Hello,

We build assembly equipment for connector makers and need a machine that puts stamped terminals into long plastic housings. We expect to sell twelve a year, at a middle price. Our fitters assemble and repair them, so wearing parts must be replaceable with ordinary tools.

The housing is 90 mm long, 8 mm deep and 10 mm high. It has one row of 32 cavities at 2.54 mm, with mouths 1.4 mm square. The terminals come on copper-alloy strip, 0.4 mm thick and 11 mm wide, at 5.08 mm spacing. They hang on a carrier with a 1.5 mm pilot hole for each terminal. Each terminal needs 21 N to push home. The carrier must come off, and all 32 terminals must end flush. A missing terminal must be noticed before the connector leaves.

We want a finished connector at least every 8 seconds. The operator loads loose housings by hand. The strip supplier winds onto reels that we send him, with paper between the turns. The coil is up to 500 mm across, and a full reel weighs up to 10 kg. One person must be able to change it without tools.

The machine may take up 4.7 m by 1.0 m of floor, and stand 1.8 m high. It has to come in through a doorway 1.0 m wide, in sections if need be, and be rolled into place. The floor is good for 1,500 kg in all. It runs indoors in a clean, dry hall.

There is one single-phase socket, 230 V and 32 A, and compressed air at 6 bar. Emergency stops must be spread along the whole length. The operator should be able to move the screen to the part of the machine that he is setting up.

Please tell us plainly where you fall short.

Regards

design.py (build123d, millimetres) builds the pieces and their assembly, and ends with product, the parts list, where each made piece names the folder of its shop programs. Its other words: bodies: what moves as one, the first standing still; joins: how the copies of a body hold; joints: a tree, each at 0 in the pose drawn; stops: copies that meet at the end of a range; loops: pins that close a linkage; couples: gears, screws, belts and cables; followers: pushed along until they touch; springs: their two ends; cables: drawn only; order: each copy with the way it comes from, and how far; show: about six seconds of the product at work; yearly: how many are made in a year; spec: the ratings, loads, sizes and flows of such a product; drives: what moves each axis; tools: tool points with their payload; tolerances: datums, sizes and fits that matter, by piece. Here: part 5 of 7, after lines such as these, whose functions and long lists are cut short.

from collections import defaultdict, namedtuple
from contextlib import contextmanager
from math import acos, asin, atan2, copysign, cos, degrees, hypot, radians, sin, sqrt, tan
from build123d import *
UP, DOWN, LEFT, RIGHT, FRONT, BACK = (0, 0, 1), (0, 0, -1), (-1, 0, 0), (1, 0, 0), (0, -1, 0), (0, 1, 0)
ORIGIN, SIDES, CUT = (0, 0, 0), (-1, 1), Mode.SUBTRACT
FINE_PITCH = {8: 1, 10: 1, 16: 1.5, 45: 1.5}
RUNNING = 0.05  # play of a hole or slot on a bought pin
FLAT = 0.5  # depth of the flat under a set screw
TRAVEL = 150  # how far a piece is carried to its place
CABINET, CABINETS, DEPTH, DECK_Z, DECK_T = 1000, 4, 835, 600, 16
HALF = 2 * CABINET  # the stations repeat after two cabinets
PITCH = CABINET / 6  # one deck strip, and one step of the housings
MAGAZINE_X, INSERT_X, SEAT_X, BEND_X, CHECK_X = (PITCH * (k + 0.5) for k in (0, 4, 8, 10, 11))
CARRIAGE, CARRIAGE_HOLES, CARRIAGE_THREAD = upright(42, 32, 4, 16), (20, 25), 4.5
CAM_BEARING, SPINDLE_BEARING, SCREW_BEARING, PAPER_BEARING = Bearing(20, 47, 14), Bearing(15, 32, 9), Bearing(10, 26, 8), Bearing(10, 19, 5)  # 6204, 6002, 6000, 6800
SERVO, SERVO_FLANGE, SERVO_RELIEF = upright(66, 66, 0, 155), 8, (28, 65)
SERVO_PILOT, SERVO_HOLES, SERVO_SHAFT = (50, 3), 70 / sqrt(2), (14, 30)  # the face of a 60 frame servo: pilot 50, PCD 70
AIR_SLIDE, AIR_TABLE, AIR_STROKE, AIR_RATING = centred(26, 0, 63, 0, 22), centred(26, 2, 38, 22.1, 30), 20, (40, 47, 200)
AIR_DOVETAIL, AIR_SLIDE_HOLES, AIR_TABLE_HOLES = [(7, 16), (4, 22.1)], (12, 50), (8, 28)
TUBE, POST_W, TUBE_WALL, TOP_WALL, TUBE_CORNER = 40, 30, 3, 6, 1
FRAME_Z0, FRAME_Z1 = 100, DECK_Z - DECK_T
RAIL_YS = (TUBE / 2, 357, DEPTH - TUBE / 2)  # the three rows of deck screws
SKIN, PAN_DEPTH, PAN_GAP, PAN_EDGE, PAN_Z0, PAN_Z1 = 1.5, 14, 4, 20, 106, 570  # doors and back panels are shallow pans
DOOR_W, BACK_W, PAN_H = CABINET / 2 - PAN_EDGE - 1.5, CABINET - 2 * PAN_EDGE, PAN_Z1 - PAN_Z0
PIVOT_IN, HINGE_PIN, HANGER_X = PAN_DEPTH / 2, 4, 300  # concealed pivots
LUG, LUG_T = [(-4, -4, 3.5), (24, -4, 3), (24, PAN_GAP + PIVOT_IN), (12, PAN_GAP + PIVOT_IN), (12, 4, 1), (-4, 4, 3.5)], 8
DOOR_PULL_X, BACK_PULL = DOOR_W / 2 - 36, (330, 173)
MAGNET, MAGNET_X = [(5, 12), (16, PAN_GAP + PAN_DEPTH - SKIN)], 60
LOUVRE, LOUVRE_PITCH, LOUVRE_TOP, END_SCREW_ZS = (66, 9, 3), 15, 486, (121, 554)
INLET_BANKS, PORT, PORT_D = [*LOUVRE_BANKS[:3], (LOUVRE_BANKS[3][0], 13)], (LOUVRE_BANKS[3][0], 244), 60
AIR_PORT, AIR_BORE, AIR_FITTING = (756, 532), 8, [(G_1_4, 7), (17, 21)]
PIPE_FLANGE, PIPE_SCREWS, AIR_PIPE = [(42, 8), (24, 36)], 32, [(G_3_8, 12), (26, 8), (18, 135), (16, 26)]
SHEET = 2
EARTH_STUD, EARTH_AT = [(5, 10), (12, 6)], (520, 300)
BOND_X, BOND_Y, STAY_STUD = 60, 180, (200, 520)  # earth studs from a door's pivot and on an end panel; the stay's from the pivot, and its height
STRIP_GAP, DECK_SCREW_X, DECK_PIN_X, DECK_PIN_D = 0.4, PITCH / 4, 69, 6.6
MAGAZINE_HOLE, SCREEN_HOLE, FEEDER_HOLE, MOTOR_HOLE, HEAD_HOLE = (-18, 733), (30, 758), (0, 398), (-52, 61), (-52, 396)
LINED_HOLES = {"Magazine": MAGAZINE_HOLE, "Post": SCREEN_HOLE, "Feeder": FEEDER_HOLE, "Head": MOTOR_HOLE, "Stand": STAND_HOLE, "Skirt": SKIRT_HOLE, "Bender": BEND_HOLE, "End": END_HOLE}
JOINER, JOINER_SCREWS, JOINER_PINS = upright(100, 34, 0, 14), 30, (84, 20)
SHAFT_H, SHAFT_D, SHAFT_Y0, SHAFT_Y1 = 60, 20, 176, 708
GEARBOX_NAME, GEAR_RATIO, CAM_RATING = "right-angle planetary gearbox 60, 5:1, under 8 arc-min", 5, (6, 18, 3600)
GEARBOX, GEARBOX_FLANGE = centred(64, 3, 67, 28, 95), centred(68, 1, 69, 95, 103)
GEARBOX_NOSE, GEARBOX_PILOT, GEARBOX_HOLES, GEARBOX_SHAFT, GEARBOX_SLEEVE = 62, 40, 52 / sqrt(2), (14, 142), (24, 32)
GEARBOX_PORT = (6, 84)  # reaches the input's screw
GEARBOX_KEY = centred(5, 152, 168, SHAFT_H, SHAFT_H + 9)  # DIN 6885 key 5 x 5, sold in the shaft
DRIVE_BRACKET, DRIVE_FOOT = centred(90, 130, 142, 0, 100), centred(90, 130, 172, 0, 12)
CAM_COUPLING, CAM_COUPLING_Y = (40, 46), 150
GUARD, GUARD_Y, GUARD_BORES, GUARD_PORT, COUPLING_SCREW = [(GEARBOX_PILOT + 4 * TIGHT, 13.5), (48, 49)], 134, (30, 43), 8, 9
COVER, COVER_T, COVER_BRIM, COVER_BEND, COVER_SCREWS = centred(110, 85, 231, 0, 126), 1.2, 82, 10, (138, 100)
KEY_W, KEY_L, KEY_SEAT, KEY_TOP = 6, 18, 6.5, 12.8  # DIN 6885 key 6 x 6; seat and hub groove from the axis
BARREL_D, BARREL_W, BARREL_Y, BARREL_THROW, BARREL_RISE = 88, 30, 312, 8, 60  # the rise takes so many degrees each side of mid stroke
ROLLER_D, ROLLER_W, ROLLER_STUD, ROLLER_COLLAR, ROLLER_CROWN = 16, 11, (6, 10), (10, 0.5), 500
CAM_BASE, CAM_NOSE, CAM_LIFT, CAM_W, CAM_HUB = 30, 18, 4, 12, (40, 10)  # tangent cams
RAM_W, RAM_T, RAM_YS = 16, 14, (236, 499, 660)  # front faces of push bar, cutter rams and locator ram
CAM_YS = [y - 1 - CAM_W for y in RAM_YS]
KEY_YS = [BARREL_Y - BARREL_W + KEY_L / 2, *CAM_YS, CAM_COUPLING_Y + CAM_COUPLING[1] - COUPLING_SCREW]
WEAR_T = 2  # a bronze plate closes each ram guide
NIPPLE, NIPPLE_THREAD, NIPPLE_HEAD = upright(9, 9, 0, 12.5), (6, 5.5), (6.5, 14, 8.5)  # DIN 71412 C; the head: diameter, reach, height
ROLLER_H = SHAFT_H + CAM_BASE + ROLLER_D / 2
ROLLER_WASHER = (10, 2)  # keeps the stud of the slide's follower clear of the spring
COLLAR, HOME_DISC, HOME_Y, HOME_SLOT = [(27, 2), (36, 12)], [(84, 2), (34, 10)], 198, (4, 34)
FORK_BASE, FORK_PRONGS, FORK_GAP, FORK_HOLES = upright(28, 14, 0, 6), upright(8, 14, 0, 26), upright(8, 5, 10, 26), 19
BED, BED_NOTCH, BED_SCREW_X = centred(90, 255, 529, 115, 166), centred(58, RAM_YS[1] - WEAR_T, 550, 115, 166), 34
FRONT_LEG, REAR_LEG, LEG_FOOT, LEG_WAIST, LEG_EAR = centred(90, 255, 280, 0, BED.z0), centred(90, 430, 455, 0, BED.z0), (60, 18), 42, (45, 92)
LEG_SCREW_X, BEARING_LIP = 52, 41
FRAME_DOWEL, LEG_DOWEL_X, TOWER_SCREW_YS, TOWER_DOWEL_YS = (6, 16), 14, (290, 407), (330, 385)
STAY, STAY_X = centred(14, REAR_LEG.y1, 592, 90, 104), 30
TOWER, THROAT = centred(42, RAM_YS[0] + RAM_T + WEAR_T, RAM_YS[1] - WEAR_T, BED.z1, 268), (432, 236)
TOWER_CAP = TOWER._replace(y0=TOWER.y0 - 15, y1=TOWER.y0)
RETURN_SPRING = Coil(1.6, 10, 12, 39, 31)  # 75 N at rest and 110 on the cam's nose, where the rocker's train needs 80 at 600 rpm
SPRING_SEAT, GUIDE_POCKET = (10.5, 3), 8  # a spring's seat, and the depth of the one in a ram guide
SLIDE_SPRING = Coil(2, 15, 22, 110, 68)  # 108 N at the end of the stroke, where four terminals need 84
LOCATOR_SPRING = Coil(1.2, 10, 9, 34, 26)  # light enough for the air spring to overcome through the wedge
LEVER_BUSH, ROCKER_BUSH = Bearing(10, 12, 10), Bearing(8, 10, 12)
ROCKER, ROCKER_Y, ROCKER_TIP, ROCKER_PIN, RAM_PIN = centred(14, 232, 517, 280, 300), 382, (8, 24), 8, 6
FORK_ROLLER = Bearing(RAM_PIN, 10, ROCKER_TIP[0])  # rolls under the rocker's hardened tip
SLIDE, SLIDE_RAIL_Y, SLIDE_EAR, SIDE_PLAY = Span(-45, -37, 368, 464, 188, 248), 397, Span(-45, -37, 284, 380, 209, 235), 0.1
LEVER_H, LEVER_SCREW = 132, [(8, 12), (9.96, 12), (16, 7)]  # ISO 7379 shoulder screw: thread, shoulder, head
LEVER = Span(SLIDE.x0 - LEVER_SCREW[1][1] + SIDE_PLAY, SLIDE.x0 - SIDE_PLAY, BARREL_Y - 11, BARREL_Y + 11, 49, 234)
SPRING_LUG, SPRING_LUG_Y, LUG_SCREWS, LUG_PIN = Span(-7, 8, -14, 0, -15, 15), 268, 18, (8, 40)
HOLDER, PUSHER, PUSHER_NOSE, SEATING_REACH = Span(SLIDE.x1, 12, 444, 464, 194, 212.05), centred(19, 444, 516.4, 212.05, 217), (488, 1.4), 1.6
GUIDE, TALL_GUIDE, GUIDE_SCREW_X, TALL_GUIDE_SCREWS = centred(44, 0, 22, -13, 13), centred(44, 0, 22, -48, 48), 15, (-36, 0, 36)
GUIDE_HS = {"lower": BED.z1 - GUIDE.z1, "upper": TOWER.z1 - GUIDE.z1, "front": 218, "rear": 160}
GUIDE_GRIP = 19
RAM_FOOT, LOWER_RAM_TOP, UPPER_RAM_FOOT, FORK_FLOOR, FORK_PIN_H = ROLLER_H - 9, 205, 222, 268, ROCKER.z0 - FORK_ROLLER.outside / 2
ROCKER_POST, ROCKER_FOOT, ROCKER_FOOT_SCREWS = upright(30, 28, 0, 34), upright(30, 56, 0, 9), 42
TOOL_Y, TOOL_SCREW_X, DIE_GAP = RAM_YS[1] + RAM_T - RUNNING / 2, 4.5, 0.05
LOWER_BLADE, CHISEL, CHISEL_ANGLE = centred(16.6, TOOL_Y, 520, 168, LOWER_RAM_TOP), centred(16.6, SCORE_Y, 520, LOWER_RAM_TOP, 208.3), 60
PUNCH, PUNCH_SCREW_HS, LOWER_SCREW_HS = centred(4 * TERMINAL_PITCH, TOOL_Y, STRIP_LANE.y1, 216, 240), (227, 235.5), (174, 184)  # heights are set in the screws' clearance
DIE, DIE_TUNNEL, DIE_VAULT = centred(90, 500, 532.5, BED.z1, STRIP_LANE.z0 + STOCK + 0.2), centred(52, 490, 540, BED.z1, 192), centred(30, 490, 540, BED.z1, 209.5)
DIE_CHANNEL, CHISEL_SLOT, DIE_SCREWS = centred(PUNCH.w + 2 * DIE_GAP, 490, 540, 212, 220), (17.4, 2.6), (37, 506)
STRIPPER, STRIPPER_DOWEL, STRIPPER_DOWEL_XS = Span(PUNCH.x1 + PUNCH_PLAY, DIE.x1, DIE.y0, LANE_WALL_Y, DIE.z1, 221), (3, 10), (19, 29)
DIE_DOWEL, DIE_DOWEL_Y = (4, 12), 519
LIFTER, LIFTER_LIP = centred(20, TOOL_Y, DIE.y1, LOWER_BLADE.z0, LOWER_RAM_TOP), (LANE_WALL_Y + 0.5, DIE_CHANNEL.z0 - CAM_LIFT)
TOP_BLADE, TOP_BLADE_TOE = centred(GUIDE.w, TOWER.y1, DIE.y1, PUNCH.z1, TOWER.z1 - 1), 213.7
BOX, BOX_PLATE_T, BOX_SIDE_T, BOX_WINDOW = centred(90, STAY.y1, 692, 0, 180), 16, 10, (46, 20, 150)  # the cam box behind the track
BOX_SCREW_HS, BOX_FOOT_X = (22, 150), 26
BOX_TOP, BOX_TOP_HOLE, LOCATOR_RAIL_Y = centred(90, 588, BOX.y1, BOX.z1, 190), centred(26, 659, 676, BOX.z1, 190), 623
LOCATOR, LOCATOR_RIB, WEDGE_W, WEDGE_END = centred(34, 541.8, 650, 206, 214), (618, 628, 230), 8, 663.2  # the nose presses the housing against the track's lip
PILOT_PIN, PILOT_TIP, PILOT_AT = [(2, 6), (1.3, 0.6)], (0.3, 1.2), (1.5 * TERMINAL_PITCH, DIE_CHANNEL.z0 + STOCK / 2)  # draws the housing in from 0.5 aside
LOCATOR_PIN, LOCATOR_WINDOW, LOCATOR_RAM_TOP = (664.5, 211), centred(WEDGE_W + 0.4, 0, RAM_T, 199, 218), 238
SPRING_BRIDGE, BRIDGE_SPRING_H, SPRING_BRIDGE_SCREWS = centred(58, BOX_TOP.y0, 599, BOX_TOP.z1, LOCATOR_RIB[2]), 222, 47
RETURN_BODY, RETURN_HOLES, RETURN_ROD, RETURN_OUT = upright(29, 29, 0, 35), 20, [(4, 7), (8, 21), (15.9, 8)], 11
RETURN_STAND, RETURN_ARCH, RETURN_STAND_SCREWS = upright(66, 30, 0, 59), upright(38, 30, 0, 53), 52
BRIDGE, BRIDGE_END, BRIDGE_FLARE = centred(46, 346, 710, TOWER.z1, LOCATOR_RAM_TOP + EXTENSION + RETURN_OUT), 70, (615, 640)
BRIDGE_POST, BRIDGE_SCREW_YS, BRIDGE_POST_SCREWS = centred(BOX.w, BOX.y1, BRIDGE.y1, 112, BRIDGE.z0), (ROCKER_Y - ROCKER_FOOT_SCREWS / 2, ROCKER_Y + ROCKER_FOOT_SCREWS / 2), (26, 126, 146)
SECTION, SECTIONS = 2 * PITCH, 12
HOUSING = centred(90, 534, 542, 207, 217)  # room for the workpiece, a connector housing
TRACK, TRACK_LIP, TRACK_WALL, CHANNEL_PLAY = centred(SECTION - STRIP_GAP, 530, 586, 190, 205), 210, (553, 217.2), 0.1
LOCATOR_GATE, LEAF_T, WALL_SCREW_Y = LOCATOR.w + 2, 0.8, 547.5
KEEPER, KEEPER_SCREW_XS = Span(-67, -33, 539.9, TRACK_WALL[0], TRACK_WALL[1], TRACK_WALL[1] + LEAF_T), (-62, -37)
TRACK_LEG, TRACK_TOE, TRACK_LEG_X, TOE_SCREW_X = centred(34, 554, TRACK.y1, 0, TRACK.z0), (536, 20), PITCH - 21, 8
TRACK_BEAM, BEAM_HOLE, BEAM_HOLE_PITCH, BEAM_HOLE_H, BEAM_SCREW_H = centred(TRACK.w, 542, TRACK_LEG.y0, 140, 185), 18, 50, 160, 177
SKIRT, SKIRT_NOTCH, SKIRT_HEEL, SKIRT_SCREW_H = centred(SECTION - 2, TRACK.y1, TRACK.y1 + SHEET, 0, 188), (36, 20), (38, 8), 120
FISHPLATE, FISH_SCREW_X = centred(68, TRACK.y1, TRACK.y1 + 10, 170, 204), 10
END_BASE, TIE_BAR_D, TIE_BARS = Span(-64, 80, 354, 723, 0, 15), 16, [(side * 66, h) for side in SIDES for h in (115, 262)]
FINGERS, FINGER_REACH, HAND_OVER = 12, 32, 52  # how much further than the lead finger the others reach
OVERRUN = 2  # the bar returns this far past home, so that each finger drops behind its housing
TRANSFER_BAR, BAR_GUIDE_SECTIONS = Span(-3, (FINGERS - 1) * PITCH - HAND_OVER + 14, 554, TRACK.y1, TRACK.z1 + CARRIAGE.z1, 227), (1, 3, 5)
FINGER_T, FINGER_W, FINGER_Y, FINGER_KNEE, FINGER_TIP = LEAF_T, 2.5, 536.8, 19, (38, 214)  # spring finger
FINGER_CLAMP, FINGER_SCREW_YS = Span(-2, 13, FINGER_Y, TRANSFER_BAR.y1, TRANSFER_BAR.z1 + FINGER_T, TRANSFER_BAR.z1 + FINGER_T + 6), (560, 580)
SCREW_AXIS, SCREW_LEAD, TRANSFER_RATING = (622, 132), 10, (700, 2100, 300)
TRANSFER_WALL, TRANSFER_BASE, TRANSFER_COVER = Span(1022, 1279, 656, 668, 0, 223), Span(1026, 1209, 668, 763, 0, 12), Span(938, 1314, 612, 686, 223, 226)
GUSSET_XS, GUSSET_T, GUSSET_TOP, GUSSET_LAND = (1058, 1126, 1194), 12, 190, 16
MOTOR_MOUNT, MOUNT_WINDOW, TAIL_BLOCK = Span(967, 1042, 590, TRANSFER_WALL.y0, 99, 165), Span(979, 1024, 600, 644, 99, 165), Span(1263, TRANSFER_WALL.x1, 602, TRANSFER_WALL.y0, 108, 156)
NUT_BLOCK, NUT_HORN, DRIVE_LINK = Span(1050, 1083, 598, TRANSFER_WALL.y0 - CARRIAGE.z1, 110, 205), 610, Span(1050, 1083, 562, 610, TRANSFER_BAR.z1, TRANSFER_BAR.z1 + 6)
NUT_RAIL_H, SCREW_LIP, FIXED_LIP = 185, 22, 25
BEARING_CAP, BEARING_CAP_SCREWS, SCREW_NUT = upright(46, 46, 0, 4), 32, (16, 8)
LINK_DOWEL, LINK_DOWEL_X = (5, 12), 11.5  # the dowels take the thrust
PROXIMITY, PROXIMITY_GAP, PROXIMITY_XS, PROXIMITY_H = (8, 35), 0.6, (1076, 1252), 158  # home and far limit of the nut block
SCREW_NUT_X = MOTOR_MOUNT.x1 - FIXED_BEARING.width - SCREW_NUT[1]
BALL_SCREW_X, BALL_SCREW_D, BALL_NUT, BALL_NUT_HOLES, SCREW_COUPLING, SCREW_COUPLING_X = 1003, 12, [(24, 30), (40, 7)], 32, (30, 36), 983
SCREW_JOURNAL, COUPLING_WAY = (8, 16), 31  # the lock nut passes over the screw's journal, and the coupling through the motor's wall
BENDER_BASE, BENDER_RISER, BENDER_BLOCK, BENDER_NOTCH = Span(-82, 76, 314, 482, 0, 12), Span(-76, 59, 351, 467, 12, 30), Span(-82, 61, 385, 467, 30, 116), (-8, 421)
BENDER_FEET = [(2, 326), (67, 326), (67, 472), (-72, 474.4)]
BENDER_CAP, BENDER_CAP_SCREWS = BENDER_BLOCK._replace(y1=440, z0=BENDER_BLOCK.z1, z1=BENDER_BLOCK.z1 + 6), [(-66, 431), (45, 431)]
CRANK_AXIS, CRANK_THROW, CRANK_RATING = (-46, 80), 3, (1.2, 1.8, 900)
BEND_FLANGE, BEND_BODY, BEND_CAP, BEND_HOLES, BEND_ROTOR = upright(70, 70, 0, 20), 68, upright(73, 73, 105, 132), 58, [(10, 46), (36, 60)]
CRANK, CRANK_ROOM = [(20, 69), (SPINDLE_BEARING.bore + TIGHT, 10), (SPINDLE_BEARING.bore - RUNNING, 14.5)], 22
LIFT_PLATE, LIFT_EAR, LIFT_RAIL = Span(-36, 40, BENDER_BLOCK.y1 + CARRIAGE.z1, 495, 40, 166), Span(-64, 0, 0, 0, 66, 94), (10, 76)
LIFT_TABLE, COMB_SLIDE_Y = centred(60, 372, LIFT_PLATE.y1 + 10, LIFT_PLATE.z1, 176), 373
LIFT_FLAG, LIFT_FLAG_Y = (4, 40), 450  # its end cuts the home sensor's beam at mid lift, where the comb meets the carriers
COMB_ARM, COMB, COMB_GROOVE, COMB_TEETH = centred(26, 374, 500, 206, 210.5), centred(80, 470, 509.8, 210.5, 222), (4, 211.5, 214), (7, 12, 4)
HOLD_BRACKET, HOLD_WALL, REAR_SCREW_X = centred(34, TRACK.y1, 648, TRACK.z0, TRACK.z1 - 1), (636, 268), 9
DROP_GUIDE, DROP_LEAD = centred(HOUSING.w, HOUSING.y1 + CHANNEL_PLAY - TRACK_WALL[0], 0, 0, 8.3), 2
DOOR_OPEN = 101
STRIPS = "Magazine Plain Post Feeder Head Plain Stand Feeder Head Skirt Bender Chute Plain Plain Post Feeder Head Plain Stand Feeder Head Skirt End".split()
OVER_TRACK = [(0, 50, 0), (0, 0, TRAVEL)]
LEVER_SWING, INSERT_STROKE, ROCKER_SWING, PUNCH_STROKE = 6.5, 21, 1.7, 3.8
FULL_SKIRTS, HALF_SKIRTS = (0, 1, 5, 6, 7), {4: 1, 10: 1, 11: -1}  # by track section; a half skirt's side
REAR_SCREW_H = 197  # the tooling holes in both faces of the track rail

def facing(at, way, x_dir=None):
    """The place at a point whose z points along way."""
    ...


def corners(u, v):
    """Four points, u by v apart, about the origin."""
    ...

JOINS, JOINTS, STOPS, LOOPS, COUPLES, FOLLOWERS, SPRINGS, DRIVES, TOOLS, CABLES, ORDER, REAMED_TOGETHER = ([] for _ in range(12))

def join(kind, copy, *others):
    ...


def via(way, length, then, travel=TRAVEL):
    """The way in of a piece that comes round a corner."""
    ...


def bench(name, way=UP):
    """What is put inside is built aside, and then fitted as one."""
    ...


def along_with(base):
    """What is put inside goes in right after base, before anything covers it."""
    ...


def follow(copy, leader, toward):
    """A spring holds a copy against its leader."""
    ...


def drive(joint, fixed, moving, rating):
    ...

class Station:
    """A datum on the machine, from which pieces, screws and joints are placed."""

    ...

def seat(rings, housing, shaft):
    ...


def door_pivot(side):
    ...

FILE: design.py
def lay_panels(k, cabinet):
    st = Station(k * CABINET, z=0)
    face, middle = -PAN_GAP - PAN_DEPTH, (PAN_Z0 + PAN_Z1) / 2
    low, high = cabinet["lug_zs"]
    for side in SIDES:
        name = f"door {2 * k + 1 + (side > 0)}"
        at = (CABINET / 2 + side * MAGNET_X, 0, FRAME_Z1 - TUBE + 12)
        magnet = st.put("Door magnet", facing(at, FRONT), FRONT)
        st.tap(cabinet["tops"][0], at, BACK, 5, 0, TOP_WALL)
        x = door_pivot(side) - side * (DOOR_W / 2 - PIVOT_IN)
        with bench(name, FRONT):
            door = st.put("Door", Pos(x, face, middle) * Rot(0, 90 + 90 * side, 0), FRONT, name)
            for u, z in ((BOND_X, EARTH_AT[1]), STAY_STUD):
                st.stud(door, (door_pivot(side) - side * u, face + SKIN, z), BACK)
        st.dowel(HINGE_PIN, 12, (door_pivot(side), face + PIVOT_IN, high - LUG_T / 2 - 1), UP, cabinet["lugs"][side, high])
        st.dowel(HINGE_PIN, 12, (door_pivot(side), face + PIVOT_IN, low + LUG_T / 2), DOWN, cabinet["lugs"][side, low], FRONT)
        join("snap", st.put("Recessed pull", facing((x - side * DOOR_PULL_X, face, middle), FRONT), FRONT, name), door)
        st.joint(name, "hinge", (door_pivot(side), face + PIVOT_IN, middle), (0, 0, side), (0, DOOR_OPEN))
        STOPS.append({"joint": name, "at": 0, "between": [door.name, magnet.name]})
        STOPS.append({"joint": name, "at": DOOR_OPEN, "between": [door.name, cabinet["lugs"][side, low].name]})
        st.dowel(HINGE_PIN, 12, (CABINET / 2 + side * HANGER_X, DEPTH - face - PIVOT_IN, high - LUG_T / 2), UP, cabinet["lugs"][side])
    at = (CABINET / 2, DEPTH, FRAME_Z0 + TUBE / 2 + 4)
    st.rivet_nuts(5, cabinet["bottoms"][1], [at], BACK, TUBE_WALL)
    magnet = st.put("Door magnet", facing(at, BACK), BACK)
    with bench(f"back panel {k + 1}", [(0, 0, 5), (0, TRAVEL, 0)]):
        panel = st.put("Back panel", Pos(CABINET / 2, DEPTH - face, middle) * Rot(0, 0, 180))
        st.stud(panel, (door_pivot(-1) + BOND_X, DEPTH - face - SKIN, EARTH_AT[1]), FRONT)
    join("magnet", panel, magnet)  # it hangs on two pins; the magnet holds its foot
    for side in SIDES:
        join("snap", st.put("Recessed pull", facing((CABINET / 2 + side * BACK_PULL[0], DEPTH - face, middle + BACK_PULL[1]), BACK, UP), BACK), panel)


def lay_end_panels(cabinets):
    for name, k, at, way, along in (("Inlet end panel", 0, (0, DEPTH, 0), LEFT, FRONT), ("Far end panel", CABINETS - 1, (CABINET, 0, 0), RIGHT, BACK)):
        st, place = Station(k * CABINET, z=0), facing(at, way, along)
        with bench(name.lower(), way):
            panel = st.put(name, place)
            st.stud(panel, (at[0], BOND_Y, EARTH_AT[1]), tuple(-Vector(way)))
            if k == 0:
                join("snap", st.put("Mains inlet", place * Pos(*PORT), way), panel)
            else:
                flange, long = st.put("Pipe flange", place * Pos(*AIR_PORT, SKIN), way), sum(length for _, length in PIPE_FLANGE)
                st.screw(4, panel, flange, [(CABINET + SKIN, AIR_PORT[0] + side * PIPE_SCREWS / 2, AIR_PORT[1]) for side in SIDES], LEFT, SKIN, wall=PIPE_FLANGE[0][1], kind="Button screw")
                st.put("Air inlet pipe", place * Pos(*AIR_PORT, SKIN + long), way)
                st.tap(flange, (CABINET + SKIN + long, *AIR_PORT), LEFT, *AIR_PIPE[0])
                st.put("Air fitting", facing((CABINET + SKIN, *AIR_PORT), LEFT), LEFT)
                st.tap(flange, (CABINET + SKIN, *AIR_PORT), RIGHT, *AIR_FITTING[0])
        for (x, y), post in cabinets[k]["posts"].items():
            if abs(x - at[0]) < POST_W:
                st.screw(6, panel, post, [(at[0], y, z) for z in END_SCREW_ZS], way, SKIN, wall=TUBE_WALL, kind="Button screw")


DECK = []  # the strip under each pitch


def lay_deck(cabinets):
    for k, kind in enumerate(STRIPS):
        pitches = 2 if kind == "End" else 1
        st = Station((k + pitches / 2) * PITCH)
        strip = st.put(f"{kind} deck strip")
        DECK.extend([strip] * pitches)
        for y, tube in zip(RAIL_YS, cabinets[k // 6]["tops"]):
            st.screw(6, strip, tube, [((2 * n + 1) * DECK_SCREW_X, y, -DECK_T) for n in range(-pitches, pitches)], UP, DECK_T, wall=TOP_WALL, kind="Flat screw", length=25)
        for piece, hole in [("Hole liner", LINED_HOLES.get(kind)), ("Small hole liner", kind == "Head" and HEAD_HOLE)]:
            if hole:
                join("press", st.put(piece, (*hole, -DECK_T), DOWN), strip)
        for y in (RAIL_YS[0], RAIL_YS[2]):  # any strip can take a joining plate
            for side in SIDES:
                st.tap(strip, (side * (pitches * PITCH - JOINER_SCREWS) / 2, y, 0), DOWN, 8, 0, DECK_T)
    for k in range(1, CABINETS):
        for y in (RAIL_YS[0], RAIL_YS[2]):
            st = Station(k * CABINET, y)
            to_deck(st, 8, st.put("Joining plate"), [(side * JOINER_SCREWS / 2, 0) for side in SIDES], 5, JOINER.h - 5)


def strip_under(st, x):
    return DECK[int((st.datum.X + x) // PITCH)]


def to_deck(st, d, copy, points, grip, sink=0, **more):
    """Screws a copy down into the deck."""
    for name in dict.fromkeys(strip_under(st, x).name for x, _ in points):
        mine = [(x, y, 0) for x, y in points if strip_under(st, x).name == name]
        st.screw(d, copy, strip_under(st, mine[0][0]), mine, UP, grip, sink, DECK_T, **more)


def from_below(st, d, copy, points, wall=0):
    """Screws a copy to the deck from inside the cabinet."""
    st.screw(d, strip_under(st, points[0][0]), copy, [(x, y, 0) for x, y in points], DOWN, DECK_T, wall=wall)


def lay_servo(st, at, way, base, name, flat):
    """A servo whose body points along way, with its shaft's flat to one side and its sockets to the other; its rotor is a body of its own."""
    place = facing(at, way, flat)
    stator, rotor = st.put("Servo stator", place, way), st.put("Servo rotor", place, None, name)
    for side in SIDES:
        points = [(place * Pos(u, v)).position for u, v in corners(SERVO_HOLES, SERVO_HOLES) if v * side > 0]
        st.screw(5, stator, base, points, way, SERVO_FLANGE, then=Plane(place).y_dir * side)
    st.joint(name, "hinge", at, way)
    return stator, rotor


def lay_ram_guide(st, base, y, height, way, wall=0, upside_down=False, tall=False):
    """Screws a guide to base on its wear plate, and gives the guide."""
    place = Pos(0, y, height) * Rot(0, 180 * upside_down, 180 * (way == FRONT))
    plate, guide = (st.put(piece, place, way) for piece in (("Long wear plate", "Push bar guide") if tall else ("Wear plate", "Ram guide")))
    points = [(side * GUIDE_SCREW_X, y - way[1] * WEAR_T, height + z) for side in SIDES for z in (TALL_GUIDE_SCREWS if tall else (0,))]
    st.screw(5, [guide, plate], base, points, way, GUIDE_GRIP, GUIDE.d + WEAR_T - GUIDE_GRIP, wall)
    return guide


def lay_nipple(st, guide, way, head):
    """The grease nipple in a guide's back, which faces way; its head points up or down."""
    back = guide.place.position - st.datum + Vector(way) * GUIDE.d
    st.put("Grease nipple", facing(back, way, head), via(way, NIPPLE_THREAD[1] + 1, head))
    st.tap(guide, back, -Vector(way), NIPPLE_THREAD[0], 0, GUIDE.d - RAM_T)


def lay_follower(st, ram, y):
    at = (0, y + RUNNING / 2, ROLLER_H)
    st.tap(ram, at, BACK, 6, 0, RAM_T)
    return st.put("Cam follower", facing(at, FRONT), FRONT, ram.body)


def lay_camshaft(st, n, inserting):
    """Shaft, cams, bearings and legs are strung together on the bench and set on the deck as one."""
    body, cams = f"camshaft {n}", {}

    def housed(piece, place, y, mouth):
        """A bearing is pressed into its housing first, which lies flat under the press; a sleeve on the inner ring then takes both onto the shaft."""
        housing = st.put(piece, place)
        seat(st.bearing("Cam bearing", (0, y, SHAFT_H), -Vector(mouth), mouth, body), housing, shaft)
        return housing

    def keyed(piece, y, key_y, screw_y, radius, way):
        join("press", st.put("Cam key", (0, key_y, SHAFT_H + KEY_SEAT), UP, body), shaft)
        cam = st.put(piece, (0, y, SHAFT_H), [tuple(Vector(way) * 2 * TRAVEL)], body)
        st.set_screw(5, cam, (0, screw_y, SHAFT_H + KEY_SEAT + KEY_W), UP, radius - KEY_SEAT - KEY_W)
        return cam

    def disc_cam(k, way, piece="Disc cam"):
        cams[k] = keyed(piece, CAM_YS[k], CAM_YS[k], CAM_YS[k] - CAM_HUB[1] / 2, CAM_HUB[0] / 2, way)

    def collar(y, way):
        ring = st.put("Shaft collar", facing((0, y, SHAFT_H), way, RIGHT if way == BACK else LEFT), far, body)
        st.set_screw(5, ring, (0, y + way[1] * (COLLAR[0][1] + COLLAR[1][1] / 2), SHAFT_H + SHAFT_D / 2), UP, (COLLAR[1][0] - SHAFT_D) / 2)

    far, sensor_y = [(0, 3 * TRAVEL, 0)], HOME_Y + HOME_DISC[0][1] / 2
    to_deck(st, 3, st.put("Home sensor", (0, sensor_y, 0)), [(side * FORK_HOLES / 2, sensor_y) for side in SIDES], FORK_BASE.h)
    with bench(body):
        shaft = st.put("Camshaft", (0, 0, SHAFT_H), UP, body)
        cams["barrel"] = keyed("Barrel cam", BARREL_Y, KEY_YS[0], KEY_YS[0] - 2, BARREL_D / 2, FRONT)
        with bench(f"front leg {n}", FRONT):
            legs = [housed("Front leg", ORIGIN, FRONT_LEG.y1, BACK)]
        if inserting:
            disc_cam(0, FRONT)
        disc = st.put("Home disc", facing((0, HOME_Y, SHAFT_H), BACK), FRONT, body)
        st.set_screw(5, disc, (0, HOME_Y + HOME_DISC[0][1] + HOME_DISC[1][1] / 2, SHAFT_H + SHAFT_D / 2 - FLAT), UP, (HOME_DISC[1][0] - SHAFT_D) / 2 + FLAT)
        join("press", st.put("Cam key", (0, KEY_YS[-1], SHAFT_H + KEY_SEAT), UP, body), shaft)
        collar(REAR_LEG.y0, FRONT)
        with bench(f"rear leg {n}", far):
            legs.append(housed("Rear leg", ORIGIN, REAR_LEG.y0, FRONT))
        disc_cam(1, BACK, "Disc cam" if inserting else "Lifter cam")
        stays = {x: st.put("Side stay", (x, 0, 0)) for x in (-STAY_X, STAY_X)}
        for x, stay in stays.items():
            st.screw(5, legs[1], stay, [(x, STAY.y0, STAY.z)], FRONT, REAR_LEG.d - 6, 6, then=UP)
        with bench(f"cam box front {n}", BACK):
            plates = [housed("Cam box plate", (0, BOX.y0, 0), BOX.y0, FRONT)]
        for x, stay in stays.items():
            st.screw(5, plates[0], stay, [(x, STAY.y1, STAY.z)], BACK, BOX_PLATE_T)
        disc_cam(2, BACK)
        with bench(f"locator ram {n}", BACK):
            plates.append(housed("Cam box plate", Pos(0, BOX.y1, 0) * Rot(0, 0, 180), BOX.y1, BACK))
            lay_nipple(st, lay_ram_guide(st, plates[1], RAM_YS[2] + RAM_T, GUIDE_HS["rear"], FRONT, BOX_PLATE_T), FRONT, DOWN)
            ram = st.put("Locator ram", (0, RAM_YS[2], 0), UP, f"locator ram {n}")
            roller = lay_follower(st, ram, RAM_YS[2])
        collar(BOX.y1, BACK)
        for side in SIDES:
            x = side * (BOX.w - BOX_SIDE_T) / 2
            cheek = st.put("Cam box side", (x, BOX.y, 0), (side, 0, 0))
            st.screw(4, plates[1], cheek, [(x, BOX.y1 - BOX_PLATE_T, z) for z in BOX_SCREW_HS], BACK, BOX_PLATE_T - 5, 5)
    for leg, span in zip(legs, (FRONT_LEG, REAR_LEG)):
        st.locate(FRAME_DOWEL, leg, strip_under(st, 0), [(side * LEG_DOWEL_X, span.y, 0) for side in SIDES], DECK_T, slotted=True)
        to_deck(st, 6, leg, [(side * LEG_SCREW_X, span.y) for side in SIDES], LEG_FOOT[1] - 6, 6)
    for plate, y, hand in zip(plates, (BOX.y0 + BOX_PLATE_T / 2, BOX.y1 - BOX_PLATE_T / 2), (1, -1)):
        st.locate(FRAME_DOWEL, plate, strip_under(st, 0), [(hand * side * LEG_DOWEL_X, y, 0) for side in SIDES], DECK_T, slotted=True)
        from_below(st, 6, plate, [(side * BOX_FOOT_X, y) for side in SIDES])
    st.joint(body, "hinge", (0, BARREL_Y, SHAFT_H), BACK)
    st.joint(ram.body, "slide", (0, RAM_YS[2] + RAM_T / 2, GUIDE_HS["rear"]), UP, (0, CAM_LIFT))
    follow(roller, cams[2], -1)
    return {"cams": cams, "legs": legs, "plates": plates, "ram": ram}


def lay_head_drive(st, n):
    body, motor = f"camshaft {n}", f"head motor {n}"
    coupling = st.put("Cam coupling", facing((0, CAM_COUPLING_Y, SHAFT_H), BACK), FRONT, body)
    st.set_screw(6, coupling, (0, KEY_YS[-1], SHAFT_H + KEY_SEAT + KEY_W), UP, CAM_COUPLING[0] / 2 - KEY_SEAT - KEY_W)
    with bench(f"head drive {n}", FRONT):
        bracket = st.put("Gearbox bracket")
        case, output, sleeve = st.put("Gearbox case", way=FRONT), st.put("Gearbox output", way=None, body=body), st.put("Gearbox input", way=None, body=motor)
        st.screw(5, bracket, case, [(x, DRIVE_BRACKET.y0, SHAFT_H + z) for x, z in corners(GEARBOX_HOLES, GEARBOX_HOLES)], BACK, DRIVE_BRACKET.d)
        join("press", st.put("Coupling guard", facing((0, GUARD_Y, SHAFT_H), BACK), BACK), bracket)
        stator, rotor = lay_servo(st, (0, GEARBOX.y, GEARBOX_FLANGE.z1), UP, case, motor, RIGHT)
        st.set_screw(5, sleeve, (SERVO_SHAFT[0] / 2 - FLAT, GEARBOX.y, GEARBOX_PORT[1]), RIGHT, (GEARBOX_SLEEVE[0] - SERVO_SHAFT[0]) / 2 + FLAT)
    to_deck(st, 8, bracket, [(side * BED_SCREW_X, DRIVE_FOOT.y1 - 12) for side in SIDES], DRIVE_FOOT.h)
    st.set_screw(5, coupling, (0, CAM_COUPLING_Y + COUPLING_SCREW, GEARBOX_KEY.z1), UP, CAM_COUPLING[0] / 2 - GEARBOX_KEY.h)
    COUPLES.append({"follows": motor, "drive": body, "ratio": GEAR_RATIO, "between": [sleeve.name, output.name], "unit": True})
    drive(body, stator, rotor, CAM_RATING)

def lay_head(x, n, inserting):
    """An insertion head, with punch, die and scoring blade, or a seating head, with a lifter and a fixed top blade."""
    st = Station(x)
    head = lay_camshaft(st, n, inserting)
    lay_head_drive(st, n)
    slide, lever, lower = (f"{name} {n}" for name in ("insertion slide", "cam lever", "lower cutter" if inserting else "lifter"))
    with bench(f"head frame {n}"):
        bed, tower = st.put("Head bed"), st.put("Head tower")
        st.locate(FRAME_DOWEL, tower, bed, [(0, y, BED.z1) for y in TOWER_DOWEL_YS], slotted=True)
        st.screw(8, bed, tower, [(0, y, BED.z1) for y in TOWER_SCREW_YS], DOWN, BED.h - 11, 11)
        lay_nipple(st, lay_ram_guide(st, bed, RAM_YS[1], GUIDE_HS["lower"], BACK), BACK, DOWN)
        with bench(lower, DOWN):
            ram = st.put("Lower ram", (0, RAM_YS[1], 0), UP, lower)
            roller = lay_follower(st, ram, RAM_YS[1])
            st.spring("Return spring", (GUIDE_SCREW_X, RAM_YS[1] + RAM_T / 2, BED.z1 - GUIDE.h + GUIDE_POCKET), DOWN, RETURN_SPRING.fitted, lower, UP)
        blade = st.put("Lower blade" if inserting else "Carrier lifter", way=BACK, body=lower)
        st.screw(4, blade, ram, [(0, TOOL_Y, h) for h in LOWER_SCREW_HS], BACK, LOWER_BLADE.d, 0 if inserting else LIFTER.d - LOWER_BLADE.d, RAM_T)
    for leg, span in zip(head["legs"], (FRONT_LEG, REAR_LEG)):
        st.screw(6, bed, leg, [(side * BED_SCREW_X, span.y, BED.z0) for side in SIDES], UP, 12, BED.h - 12)
    st.joint(lower, "slide", (0, RAM_YS[1] + RAM_T / 2, GUIDE_HS["lower"]), UP, (0, CAM_LIFT))
    follow(roller, head["cams"][1], -1)
    (d, length), dowels = DIE_DOWEL, [(side * DIE_SCREWS[0], DIE_DOWEL_Y, DIE.z0) for side in SIDES]
    with bench(f"die {n}"):  # the die carries its dowels; the bed has a round hole and a slot for them
        die = st.put("Die block" if inserting else "Seating block")
        for at in dowels:
            st.dowel(d, length, Vector(at) + Vector(UP) * length / 2, DOWN, die)
            st.drill(die, at, UP, d, length / 2 + 1, reamed=True)
    st.drill(bed, dowels[0], DOWN, d, length / 2 + 1, reamed=True)
    carriage, threads = st.guide("Short", tower, (TOWER.x0, SLIDE_RAIL_Y, SLIDE.z), LEFT, BACK, slide)
    with bench(slide, via(UP, 9, LEFT)):
        holder = st.put("Pusher holder", body=slide)
        pusher = st.put("Insertion pusher" if inserting else "Seating pusher", body=slide)
        st.screw(4, pusher, holder, [(side * TOOL_SCREW_X, HOLDER.y, HOLDER.z1) for side in SIDES], UP, PUSHER.h)
        plate = st.put("Insertion slide", way=LEFT, body=slide)
        st.screw(4, plate, holder, [(SLIDE.x1, HOLDER.y + side * TOOL_SCREW_X, round(HOLDER.z)) for side in SIDES], LEFT, 4, SLIDE.w - 4)
        lay_spring_lug(st, plate, SPRING_LUG_Y + SLIDE_SPRING.fitted, 1)
    st.screw(3, plate, carriage, threads, LEFT, 4.5, SLIDE.w - 4.5, CARRIAGE_THREAD, length=8)
    st.spring("Slide spring", (TOWER.x0 - SPRING_LUG.x1, SPRING_LUG_Y, SLIDE_EAR.z), BACK, SLIDE_SPRING.fitted, slide, FRONT)  # the spring inserts, the cam withdraws
    lay_spring_lug(st, tower, SPRING_LUG_Y, -1)
    with bench(lever, LEFT):
        arm = st.put("Cam lever", body=lever)
        join("press", st.put("Lever bush", facing((LEVER.x - LEVER_BUSH.width / 2, BARREL_Y, LEVER_H), RIGHT), RIGHT, lever), arm)
        follow(st.put("Crowned follower", facing((LEVER.x1, BARREL_Y, SHAFT_H), RIGHT), RIGHT, lever), head["cams"]["barrel"], -1)
        st.tap(arm, (LEVER.x1, BARREL_Y, SHAFT_H), LEFT, 6, 0, LEVER.w)
    st.put("Lever screw", facing((BED.x0, BARREL_Y, LEVER_H), LEFT), LEFT)
    st.tap(bed, (BED.x0, BARREL_Y, LEVER_H), RIGHT, *LEVER_SCREW[0])
    at = (SLIDE.x0, LEVER.y0 - ROLLER_D / 2, SLIDE_EAR.z)
    st.put("Follower washer", facing(at, LEFT), LEFT, slide)
    follow(st.put("Cam follower", facing(at, LEFT) * Pos(0, 0, ROLLER_WASHER[1]), LEFT, slide), arm, 1)
    st.tap(plate, at, RIGHT, 6, 0, SLIDE.w)
    st.joint(lever, "hinge", (LEVER.x, BARREL_Y, LEVER_H), RIGHT, (-LEVER_SWING, LEVER_SWING))
    st.joint(slide, "slide", (SLIDE.x1, SLIDE_RAIL_Y, SLIDE.z), BACK, (-INSERT_STROKE / 2, INSERT_STROKE / 2))
    TOOLS.append({"on": pusher.name, "at": st.point((0, PUSHER.y1, PUSHER.z0)), "payload_kg": 0.01})
    if inserting:
        for side in SIDES:
            stripper = st.put("Stripper", Pos(0, 0, 2 * STRIPPER.z) * Rot(0, 180, 0) if side < 0 else ORIGIN)
            st.locate(STRIPPER_DOWEL, stripper, die, [(side * u, DIE_SCREWS[1], DIE.z1) for u in STRIPPER_DOWEL_XS])
            st.screw(5, [stripper, die], bed, [(side * DIE_SCREWS[0], DIE_SCREWS[1], DIE.z0)], UP, STRIPPER.z1 - DIE.z0, length=60)
        head["guides"] = lay_rocker(st, n, tower, head["cams"][0])
    else:
        st.screw(5, die, bed, [(side * DIE_SCREWS[0], DIE_SCREWS[1], DIE.z0) for side in SIDES], UP, 30, DIE.h - 30, length=35)
        st.screw(5, st.put("Tower cap", way=FRONT), tower, [(side * GUIDE_SCREW_X, TOWER.y0, GUIDE_HS["front"] + z) for side in SIDES for z in TALL_GUIDE_SCREWS], FRONT, 10, TOWER_CAP.d - 10)
        blade = st.put("Top blade", way=OVER_TRACK)
        st.screw(5, blade, tower, [(side * GUIDE_SCREW_X, TOWER.y1, GUIDE_HS["upper"]) for side in SIDES], BACK, GUIDE_GRIP, TOP_BLADE.d - GUIDE_GRIP)
    cover = st.put("Drive cover", way=[(0, -10, 0), (0, 0, 2 * TRAVEL)])
    to_deck(st, 4, cover, [(u, COVER.y + v) for u, v in corners(*COVER_SCREWS)], COVER_T, kind="Button screw", length=8)
    return st, n, head, tower, inserting


def lay_spring_lug(st, base, y, side):
    """One end of the slide's spring: on the tower (side -1) or on the slide."""
    x, way = TOWER.x0 - SPRING_LUG.x1, (side, 0, 0)
    with bench(f"spring lug of {base.name}", via(LEFT, 1.2, FRONT) if side < 0 else way):
        lug = st.put("Spring lug", Pos(x, y, SLIDE_EAR.z) * Rot(0, 0, 90 + 90 * side), UP, base.body)
        st.dowel(*LUG_PIN, (x, y + side * SPRING_LUG.d, SLIDE_EAR.z), (0, -side, 0), lug)
    st.screw(4, lug, base, [(x - side * SPRING_LUG.x1, y - side * SPRING_LUG.y, SLIDE_EAR.z + end * LUG_SCREWS / 2) for end in SIDES], way, 10, SPRING_LUG.w - 10, SLIDE.w * (side > 0))


def lay_rocker(st, n, tower, cam):
    """The train from the cam to the punch. Gives its two guides, each with the way it faces."""
    push, rocker, upper = (f"{name} {n}" for name in ("push bar", "rocker", "upper cutter"))
    with along_with(tower):
        front = lay_ram_guide(st, tower, RAM_YS[0] + RAM_T, GUIDE_HS["front"], FRONT, tall=True)
        bar = st.put("Push bar", (0, RAM_YS[0], 0), [(0, 0, 2 * TRAVEL)], push)
        follow(lay_follower(st, bar, RAM_YS[0]), cam, -1)
    rear = lay_ram_guide(st, tower, RAM_YS[1], GUIDE_HS["upper"], BACK, upside_down=True)
    st.spring("Return spring", (-GUIDE_SCREW_X, RAM_YS[1] + RAM_T / 2, TOWER.z1 - GUIDE_POCKET), UP, RETURN_SPRING.fitted, upper, UP)
    ram = st.put("Upper ram", (0, RAM_YS[1], 0), UP, upper)
    punch = st.put("Cutting punch", way=OVER_TRACK, body=upper)
    st.screw(4, punch, ram, [(0, TOOL_Y, h) for h in PUNCH_SCREW_HS], BACK, PUNCH.d, wall=RAM_T, then=UP)
    post = st.put("Rocker post", (0, ROCKER_Y, TOWER.z1))
    st.screw(5, post, tower, [(0, y, TOWER.z1) for y in BRIDGE_SCREW_YS], UP, 4, ROCKER_FOOT.h - 4)
    rollers = []
    for fork, y in zip((bar, ram), RAM_YS):
        rollers.append(st.put("Fork roller", facing((-FORK_ROLLER.width / 2, y + RAM_T / 2, FORK_PIN_H), RIGHT), UP, fork.body))
        st.dowel(RAM_PIN, RAM_W, (-RAM_W / 2, y + RAM_T / 2, FORK_PIN_H), RIGHT, fork)
    with bench(rocker):
        beam = st.put("Rocker", body=rocker)
        join("press", st.put("Rocker bush", facing((-ROCKER_BUSH.width / 2, ROCKER_Y, ROCKER.z), RIGHT), RIGHT, rocker), beam)
    st.dowel(ROCKER_PIN, round(ROCKER_POST.w), (ROCKER_POST.x0, ROCKER_Y, ROCKER.z), RIGHT, post)
    st.joint(push, "slide", (0, RAM_YS[0] + RAM_T / 2, GUIDE_HS["front"]), UP, (0, CAM_LIFT))
    st.joint(rocker, "hinge", (0, ROCKER_Y, ROCKER.z), RIGHT, (-ROCKER_SWING, 0))
    st.joint(upper, "slide", (0, RAM_YS[1] + RAM_T / 2, GUIDE_HS["upper"]), UP, (-PUNCH_STROKE, 0))
    follow(beam, rollers[0], 1)
    follow(rollers[1], beam, 1)
    return [(front, FRONT), (rear, BACK)]


def lay_locator(st, n, head, tower, inserting):
    """The tower's grease nipples and the top of the cam box, fitted once the track is there."""
    body, ram = f"locator {n}", head["ram"]
    for guide, way in head.get("guides", ()):
        lay_nipple(st, guide, way, UP)
    top = st.put("Cam box top")
    for plate, y in zip(head["plates"], (BOX.y0 + BOX_PLATE_T / 2, BOX.y1 - BOX_PLATE_T / 2)):
        st.screw(5, top, plate, [(side * (BOX.x1 - 7), y, BOX.z1) for side in SIDES], UP, 4, BOX_TOP.h - 4)
    carriage, threads = st.guide("Short", top, (0, LOCATOR_RAIL_Y, BOX_TOP.z1), UP, BACK, body, wall=BOX_TOP.h)
    with bench(body, via(FRONT, 3.5, UP)):
        locator = st.put("Housing locator", body=body)
        for at in [(side * PILOT_AT[0], LOCATOR.y0, PILOT_AT[1]) for side in SIDES]:
            join("press", st.put("Pilot pin", facing(at, FRONT), FRONT, body), locator)
            st.drill(locator, at, BACK, PILOT_PIN[0][0], PILOT_PIN[0][1] + 1, reamed=True)
    st.screw(3, locator, carriage, threads, UP, 4.5, LOCATOR.h - 4.5, CARRIAGE_THREAD, length=8)
    follow(locator, st.dowel(RAM_PIN, RAM_W, (-RAM_W / 2, *LOCATOR_PIN), RIGHT, ram), 1)
    st.screw(4, st.put("Spring bridge"), top, [(side * SPRING_BRIDGE_SCREWS / 2, SPRING_BRIDGE.y, BOX_TOP.z1) for side in SIDES], UP, 29, SPRING_BRIDGE.h - 29, BOX_TOP.h)
    st.spring("Locator spring", (0, LOCATOR_RIB[0] + SPRING_SEAT[1] - LOCATOR_SPRING.fitted, BRIDGE_SPRING_H), BACK, LOCATOR_SPRING.fitted, body, UP)
    st.joint(body, "slide", (0, LOCATOR_RAIL_Y, LOCATOR.z0), BACK, (0, CAM_LIFT))
    head["top"] = top


def lay_return(st, n, head, tower, inserting):
    """The air spring that keeps the locator's ram on its cam, on a stand or on the seating head's bridge."""
    ram, top, ram_y = head["ram"], head["top"], RAM_YS[2] + RAM_T / 2
    if inserting:
        stand, level, wall = st.put("Cylinder stand", (0, ram_y, BOX_TOP.z1)), LOCATOR_RAM_TOP + RETURN_OUT, RETURN_STAND.h - RETURN_ARCH.h
        st.screw(5, stand, top, [(side * RETURN_STAND_SCREWS / 2, ram_y, BOX_TOP.z1) for side in SIDES], UP, 28, RETURN_STAND.h - 28, BOX_TOP.h)
    else:
        st.put("Rod extension", (0, ram_y, LOCATOR_RAM_TOP), UP, ram.body)
        post = st.put("Bridge post", way=BACK)
        st.screw(6, post, head["plates"][1], [(column * BRIDGE_POST_SCREWS[0], BOX.y1, h) for column in (-1, 0, 1) for h in BRIDGE_POST_SCREWS[1:]], BACK, 12, BRIDGE_POST.d - 12, BOX_PLATE_T)
        stand, level, wall = st.put("Head bridge"), BRIDGE.z1, BRIDGE.h
        st.screw(5, stand, tower, [(0, y, BRIDGE.z0) for y in BRIDGE_SCREW_YS], UP, 4, BRIDGE.h - 4)
        st.screw(5, stand, post, [(side * BRIDGE_POST_SCREWS[0], BRIDGE_POST.y, BRIDGE.z0) for side in SIDES], UP, 4, BRIDGE.h - 4)
    cylinder = st.put("Return cylinder body", (0, ram_y, level))
    st.put("Return cylinder rod", (0, ram_y, level), None, ram.body)
    st.tap(ram, (0, ram_y, LOCATOR_RAM_TOP), DOWN, 4, 0, LOCATOR_RAM_TOP - LOCATOR_WINDOW.z1 + 1)
    st.screw(3, cylinder, stand, [(side * RETURN_HOLES / 2, ram_y + side * RETURN_HOLES / 2, level) for side in SIDES], UP, RETURN_BODY.h, wall=wall)


def lay_air_slide(st, name, base, at, normal, along, grip, sink=0):
    """Screws an air slide to base. Gives its table and the places of the table's two threads."""
    place = facing(at, normal, tuple(Vector(along).cross(Vector(normal))))
    fixed, table = st.put("Air slide body", place, normal, base.body), st.put("Air slide table", place, None, name)
    st.screw(4, base, fixed, [(place * Pos(0, y)).position for y in AIR_SLIDE_HOLES], -Vector(normal), grip, sink)
    st.joint(name, "slide", (place * Pos(0, AIR_TABLE.y, AIR_TABLE.z0)).position, along, (0, AIR_STROKE), base.body)
    drive(name, fixed, table, AIR_RATING)
    return table, [(place * Pos(0, y, AIR_TABLE.z1)).position for y in AIR_TABLE_HOLES]


def lay_bender(x, n):
    st, crank, lift = Station(x), f"bending crank {n}", f"comb lift {n}"
    axis_x, axis_h = CRANK_AXIS
    with bench(f"bending station {n}"):
        base, riser, housing = st.put("Bender base"), st.put("Bender riser"), st.put("Bender block")
        st.screw(8, [base, riser], housing, [(u, BENDER_BLOCK.y1 - 25, BENDER_BLOCK.z0) for u in (axis_x, -axis_x)], DOWN, BENDER_BLOCK.z0, kind="Flat screw")
        rings = st.bearing("Spindle bearing", (axis_x, BENDER_BLOCK.y1, axis_h), FRONT, BACK, crank)
        with bench(crank, FRONT):
            place = facing((axis_x, BENDER_BLOCK.y0, axis_h), FRONT)
            stator, rotor = st.put("Bending motor stator", place), st.put("Bending motor shaft", place, None, crank)
            shoulder = BENDER_BLOCK.y1 - SPINDLE_BEARING.width
            shaft = st.put("Crank", facing((axis_x, shoulder, axis_h), BACK), BACK, crank)
            st.set_screw(5, shaft, (axis_x, shoulder - CRANK[0][1] + 10, axis_h + BEND_ROTOR[0][0] / 2 - FLAT), UP, (CRANK[0][0] - BEND_ROTOR[0][0]) / 2 + FLAT)
        seat(rings, housing, shaft)
        pin = (axis_x + CRANK_THROW, shoulder + CRANK[1][1] + CRANK[2][1], axis_h)
        st.put("Cam follower", facing(pin, BACK), BACK, crank)
        st.tap(shaft, pin, FRONT, *ROLLER_STUD)
        st.screw(5, st.put("Bender cap"), housing, [(*at, BENDER_CAP.z0) for at in BENDER_CAP_SCREWS], UP, BENDER_CAP.h, kind="Flat screw")
        for side in SIDES:
            st.screw(5, stator, housing, [(axis_x + side * BEND_HOLES / 2, BENDER_BLOCK.y0, axis_h + end * BEND_HOLES / 2) for end in SIDES], FRONT, BEND_FLANGE.h, then=(side, 0, 0))
        carriage, threads = st.guide("Short", housing, (LIFT_RAIL[0], BENDER_BLOCK.y1, LIFT_RAIL[1]), BACK, UP, lift)
        plate = st.put("Lift plate", way=BACK, body=lift)
        st.screw(3, plate, carriage, threads, BACK, 8.5, LIFT_PLATE.d - 8.5, CARRIAGE_THREAD, length=12)
        fork = st.put("Home sensor", (0, LIFT_FLAG_Y, BENDER_BLOCK.z1))
        st.screw(3, fork, housing, [(side * FORK_HOLES / 2, LIFT_FLAG_Y, BENDER_BLOCK.z1) for side in SIDES], UP, FORK_BASE.h)
        with bench(f"comb {n}"):
            shelf = st.put("Lift table", body=lift)
            st.dowel(*LIFT_FLAG, (0, LIFT_FLAG_Y, LIFT_TABLE.z1 - LIFT_FLAG[1]), UP, shelf)
            table, threads = lay_air_slide(st, f"comb {n}", shelf, (0, COMB_SLIDE_Y, LIFT_TABLE.z1), UP, BACK, LIFT_TABLE.h)
        st.screw(5, shelf, plate, [(side * 20, LIFT_PLATE.y, LIFT_PLATE.z1) for side in SIDES], UP, 4, LIFT_TABLE.h - 4)
        arm = st.put("Comb arm", body=table.body)
        st.screw(4, arm, table, threads, UP, COMB_ARM.h)
        st.screw(4, st.put("Bending comb", body=table.body), arm, [(u, COMB.y0 + 14 + v, COMB.z0) for u, v in corners(COMB.w - 24, 14)], UP, 7.5, COMB.h - 7.5, COMB_ARM.h)
    to_deck(st, 6, base, BENDER_FEET, BENDER_BASE.h, kind="Flat screw", length=25)
    st.joint(crank, "hinge", (axis_x, BENDER_BLOCK.y1, axis_h), BACK)
    st.joint(lift, "slide", (LIFT_RAIL[0], LIFT_PLATE.y0, LIFT_RAIL[1]), UP, (-CRANK_THROW, CRANK_THROW))
    st.loop(lift, crank, (axis_x + CRANK_THROW, LIFT_PLATE.y, axis_h), BACK, RIGHT)
    drive(crank, stator, rotor, CRANK_RATING)


def lay_track():
    """Gives the rail and the beam of each section."""
    rails, beams = [], []
    for k in range(SECTIONS):
        st, legs = Station((k + 0.5) * SECTION), {}
        for x in [-TRACK_LEG_X, TRACK_LEG_X] + ([HALF_SKIRTS[k] * (PITCH - TRACK_LEG_X)] if k in HALF_SKIRTS else []):
            toes = [(x + side * TOE_SCREW_X, (TRACK_TOE[0] + TRACK_LEG.y0) / 2) for side in SIDES]
            if k == SECTIONS - 1 and x > 0:
                legs[x] = st.put("End leg", (x, 0, 0))
                st.screw(6, legs[x], end_base, [(*toe, END_BASE.z1) for toe in toes], UP, TRACK_TOE[1], wall=END_BASE.h)
            else:
                legs[x] = st.put("Track leg", (x, 0, 0))
                to_deck(st, 6, legs[x], toes, TRACK_TOE[1])
        beams.append(st.put("Track beam"))
        rails.append(st.put("Track rail"))
        for x in (-TRACK_LEG_X, TRACK_LEG_X):
            st.screw(6, legs[x], beams[k], [(x, TRACK_LEG.y0, BEAM_HOLE_H - 10)], BACK, 22, TRACK_LEG.d - 22, TRACK_BEAM.d)
            st.screw(6, rails[k], legs[x], [(x, TRACK_LEG.y, TRACK.z0)], UP, 8, TRACK.h - 8)
        if k in FULL_SKIRTS or k in HALF_SKIRTS:
            side = HALF_SKIRTS.get(k, 0)
            skirt = st.put("Half skirt" if side else "Track skirt", Pos(0, 2 * SKIRT.y) * Rot(0, 0, 180) if side < 0 else ORIGIN, BACK)
            for x in (x for x in legs if x * side >= 0):
                st.screw(4, skirt, legs[x], [(x, SKIRT.y0, SKIRT_SCREW_H)], BACK, SHEET, kind="Button screw")
        if k:
            plate = st.put("Fishplate", (-PITCH, 0, 0), BACK)
            for side, rail in zip(SIDES, rails[-2:]):
                st.screw(5, plate, rail, [(side * FISH_SCREW_X - PITCH, TRACK.y1, REAR_SCREW_H)], BACK, 4, FISHPLATE.d - 4)
    return rails, beams


def lay_keepers():
    """The drop guide under the magazine, and a keeper at every station after it."""
    st = Station(MAGAZINE_X)
    guide = st.put("Drop guide", Pos(0, HOUSING.y1 + CHANNEL_PLAY, KEEPER.z0) * Rot(0, 0, 180))
    st.screw(3, guide, rails[0], [(side * KEEPER_SCREW_XS[1], WALL_SCREW_Y, KEEPER.z0) for side in SIDES], UP, 4 + LEAF_T, DROP_GUIDE.h - 4 - LEAF_T)
    for k in range(1, 2 * SECTIONS):
        st = Station((k + 0.5) * PITCH)
        st.screw(3, st.put("Housing keeper"), rails[k // 2], [(x, WALL_SCREW_Y, KEEPER.z0) for x in KEEPER_SCREW_XS], UP, LEAF_T, kind="Button screw", close=True)


def to_track(st, copy, grip, sink):
    """Screws a copy to the rear face of the track."""
    st.screw(5, copy, rails[int(st.datum.X // SECTION)], [(side * REAR_SCREW_X, TRACK.y1, REAR_SCREW_H) for side in SIDES], BACK, grip, sink)


def lay_transfer(half):
    st, body, motor = Station(half * HALF), f"transfer {half + 1}", f"transfer screw {half + 1}"
    axis_y, axis_h = SCREW_AXIS
    with bench(f"transfer drive {half + 1}", via(BACK, 20, UP, 2 * TRAVEL)):
        wall = st.put("Transfer wall")
        carriage, threads = st.guide("Long", wall, (NUT_BLOCK.x + PITCH / 2, TRANSFER_WALL.y0, NUT_RAIL_H), FRONT, RIGHT, body, -PITCH / 2, TRANSFER_WALL.d)
        with bench(motor, FRONT):
            mount = st.put("Servo mount")
            rings = st.bearing("Fixed bearing", (MOTOR_MOUNT.x1, *SCREW_AXIS), LEFT, RIGHT, motor)
            cap = st.put("Bearing cap", facing((MOTOR_MOUNT.x1, *SCREW_AXIS), RIGHT), RIGHT)
            st.screw(4, cap, mount, [(MOTOR_MOUNT.x1, axis_y + u, axis_h + v) for u, v in corners(BEARING_CAP_SCREWS, BEARING_CAP_SCREWS)], RIGHT, BEARING_CAP.h, kind="Flat screw")
            with bench(f"ball screw {half + 1}", RIGHT):
                spindle = st.put("Ball screw", facing((BALL_SCREW_X, *SCREW_AXIS), RIGHT), UP, motor)
                nut = st.put("Ball nut", facing((NUT_BLOCK.x1, *SCREW_AXIS), RIGHT), None, body)
                runner = st.put("Nut block", way=LEFT, body=body)
                st.screw(4, nut, runner, [(NUT_BLOCK.x1, axis_y, axis_h + side * BALL_NUT_HOLES / 2) for side in SIDES], RIGHT, BALL_NUT[1][1], kind="Button screw")
            seat(rings, mount, spindle)  # through the motor's bore an anvil backs this inner ring, and then the screw's end
            rings = st.bearing("Screw bearing", (TAIL_BLOCK.x0, *SCREW_AXIS), RIGHT, RIGHT, motor)
            join("press", rings[1], spindle)
            st.put("Screw lock nut", facing((SCREW_NUT_X, *SCREW_AXIS), RIGHT), LEFT, motor)
            coupling = st.put("Screw coupling", facing((SCREW_COUPLING_X, *SCREW_AXIS), RIGHT), LEFT, motor)
            stator, rotor = lay_servo(st, (MOTOR_MOUNT.x0, *SCREW_AXIS), LEFT, mount, motor, UP)
            for x, d in ((SCREW_COUPLING_X + 8, SERVO_SHAFT[0]), (SCREW_COUPLING_X + SCREW_COUPLING[1] - 8, SCREW_JOURNAL[0])):
                st.set_screw(5, coupling, (x, axis_y, axis_h + d / 2 - FLAT), UP, (SCREW_COUPLING[0] - d) / 2 + FLAT)
            tail = st.put("Tail block", way=RIGHT)
        for copy, x in ((mount, MOTOR_MOUNT.x1 - 10), (tail, TAIL_BLOCK.x)):
            st.screw(5, wall, copy, [(x, TRANSFER_WALL.y0, axis_h + side * (TAIL_BLOCK.h / 2 - 6)) for side in SIDES], BACK, TRANSFER_WALL.d, kind="Flat screw")
        st.screw(3, runner, carriage, threads, FRONT, 21.5, NUT_BLOCK.d - 21.5, CARRIAGE_THREAD, length=25)
        for at in [(x, TRANSFER_WALL.y1, PROXIMITY_H) for x in PROXIMITY_XS]:
            st.put("Proximity switch", facing(at, BACK), BACK)
            st.tap(wall, at, FRONT, PROXIMITY[0], 0, TRANSFER_WALL.d, FINE_PITCH)
        base = st.put("Transfer base", way=BACK)
        for x in GUSSET_XS:
            gusset = st.put("Gusset", (x, 0, 0), BACK)
            st.screw(5, base, gusset, [(x, TRANSFER_BASE.y + 15, TRANSFER_BASE.z1)], DOWN, 6, TRANSFER_BASE.h - 6)
            st.screw(5, wall, gusset, [(x, TRANSFER_WALL.y1, MOTOR_MOUNT.z0 - 10)], FRONT, TRANSFER_WALL.d, kind="Flat screw")
    to_deck(st, 6, base, [(x, TRANSFER_BASE.y + side * 30) for x in (TRANSFER_BASE.x0 + 12, GUSSET_XS[2] - 16) for side in SIDES], 5, TRANSFER_BASE.h - 5)
    guides = [st.guide("Long", rails[6 * half + k], ((k + 0.5) * SECTION, TRANSFER_BAR.y, TRACK.z1), UP, RIGHT, body, -PITCH / 2) for k in BAR_GUIDE_SECTIONS]
    bar = st.put("Second transfer bar" if half else "Transfer bar", body=body)
    for carriage, threads in guides:
        st.screw(3, bar, carriage, threads, UP, TRANSFER_BAR.h, wall=CARRIAGE_THREAD, kind="Flat screw", length=10)
    link = st.put("Drive link", body=body)
    ends = ((bar, TRANSFER_BAR.y, TRANSFER_BAR.h), (runner, (NUT_BLOCK.y0 + NUT_HORN) / 2, 0))
    for copy, y, wall_t in ends:
        st.screw(4, link, copy, [(DRIVE_LINK.x + side * 4.5, y, DRIVE_LINK.z0) for side in SIDES], UP, DRIVE_LINK.h, wall=wall_t, length=10 if copy is bar else None)
    for copy, y, wall_t in ends:
        st.pin_through(LINK_DOWEL, link, copy, [(DRIVE_LINK.x + side * LINK_DOWEL_X, y, DRIVE_LINK.z0) for side in SIDES], wall_t)
    for k in range(FINGERS):
        kind, reach = ("Hand-over", HAND_OVER) if k == FINGERS - 1 else ("Transfer", FINGER_REACH) if k or half else ("Lead", 0)
        x = k * PITCH - reach
        finger, clamp = (st.put(piece, (x, 0, 0), UP, body) for piece in (f"{kind} finger", "Finger clamp"))
        st.screw(4, [clamp, finger], bar, [(x + FINGER_CLAMP.x, y, TRANSFER_BAR.z1) for y in FINGER_SCREW_YS], UP, FINGER_CLAMP.h + FINGER_T, wall=TRANSFER_BAR.h, kind="Flat screw", close=True)
    st.screw(4, st.put("Transfer cover"), wall, [(x, TRANSFER_WALL.y, TRANSFER_WALL.z1) for x in (TRANSFER_WALL.x0 + 20, TRANSFER_WALL.x, TRANSFER_WALL.x1 - 20)], UP, TRANSFER_COVER.h, kind="Button screw")
    st.joint(body, "slide", (NUT_BLOCK.x, TRANSFER_BAR.y, TRANSFER_BAR.z0), RIGHT, (-OVERRUN, PITCH))
    COUPLES.append({"follows": motor, "drive": body, "ratio": 360 / SCREW_LEAD, "between": [spindle.name, nut.name], "unit": True})
    drive(body, stator, rotor, TRANSFER_RATING)
    TOOLS.append({"on": bar.name, "at": st.point((INSERT_X, HOUSING.y, HOUSING.z)), "payload_kg": 0.1})
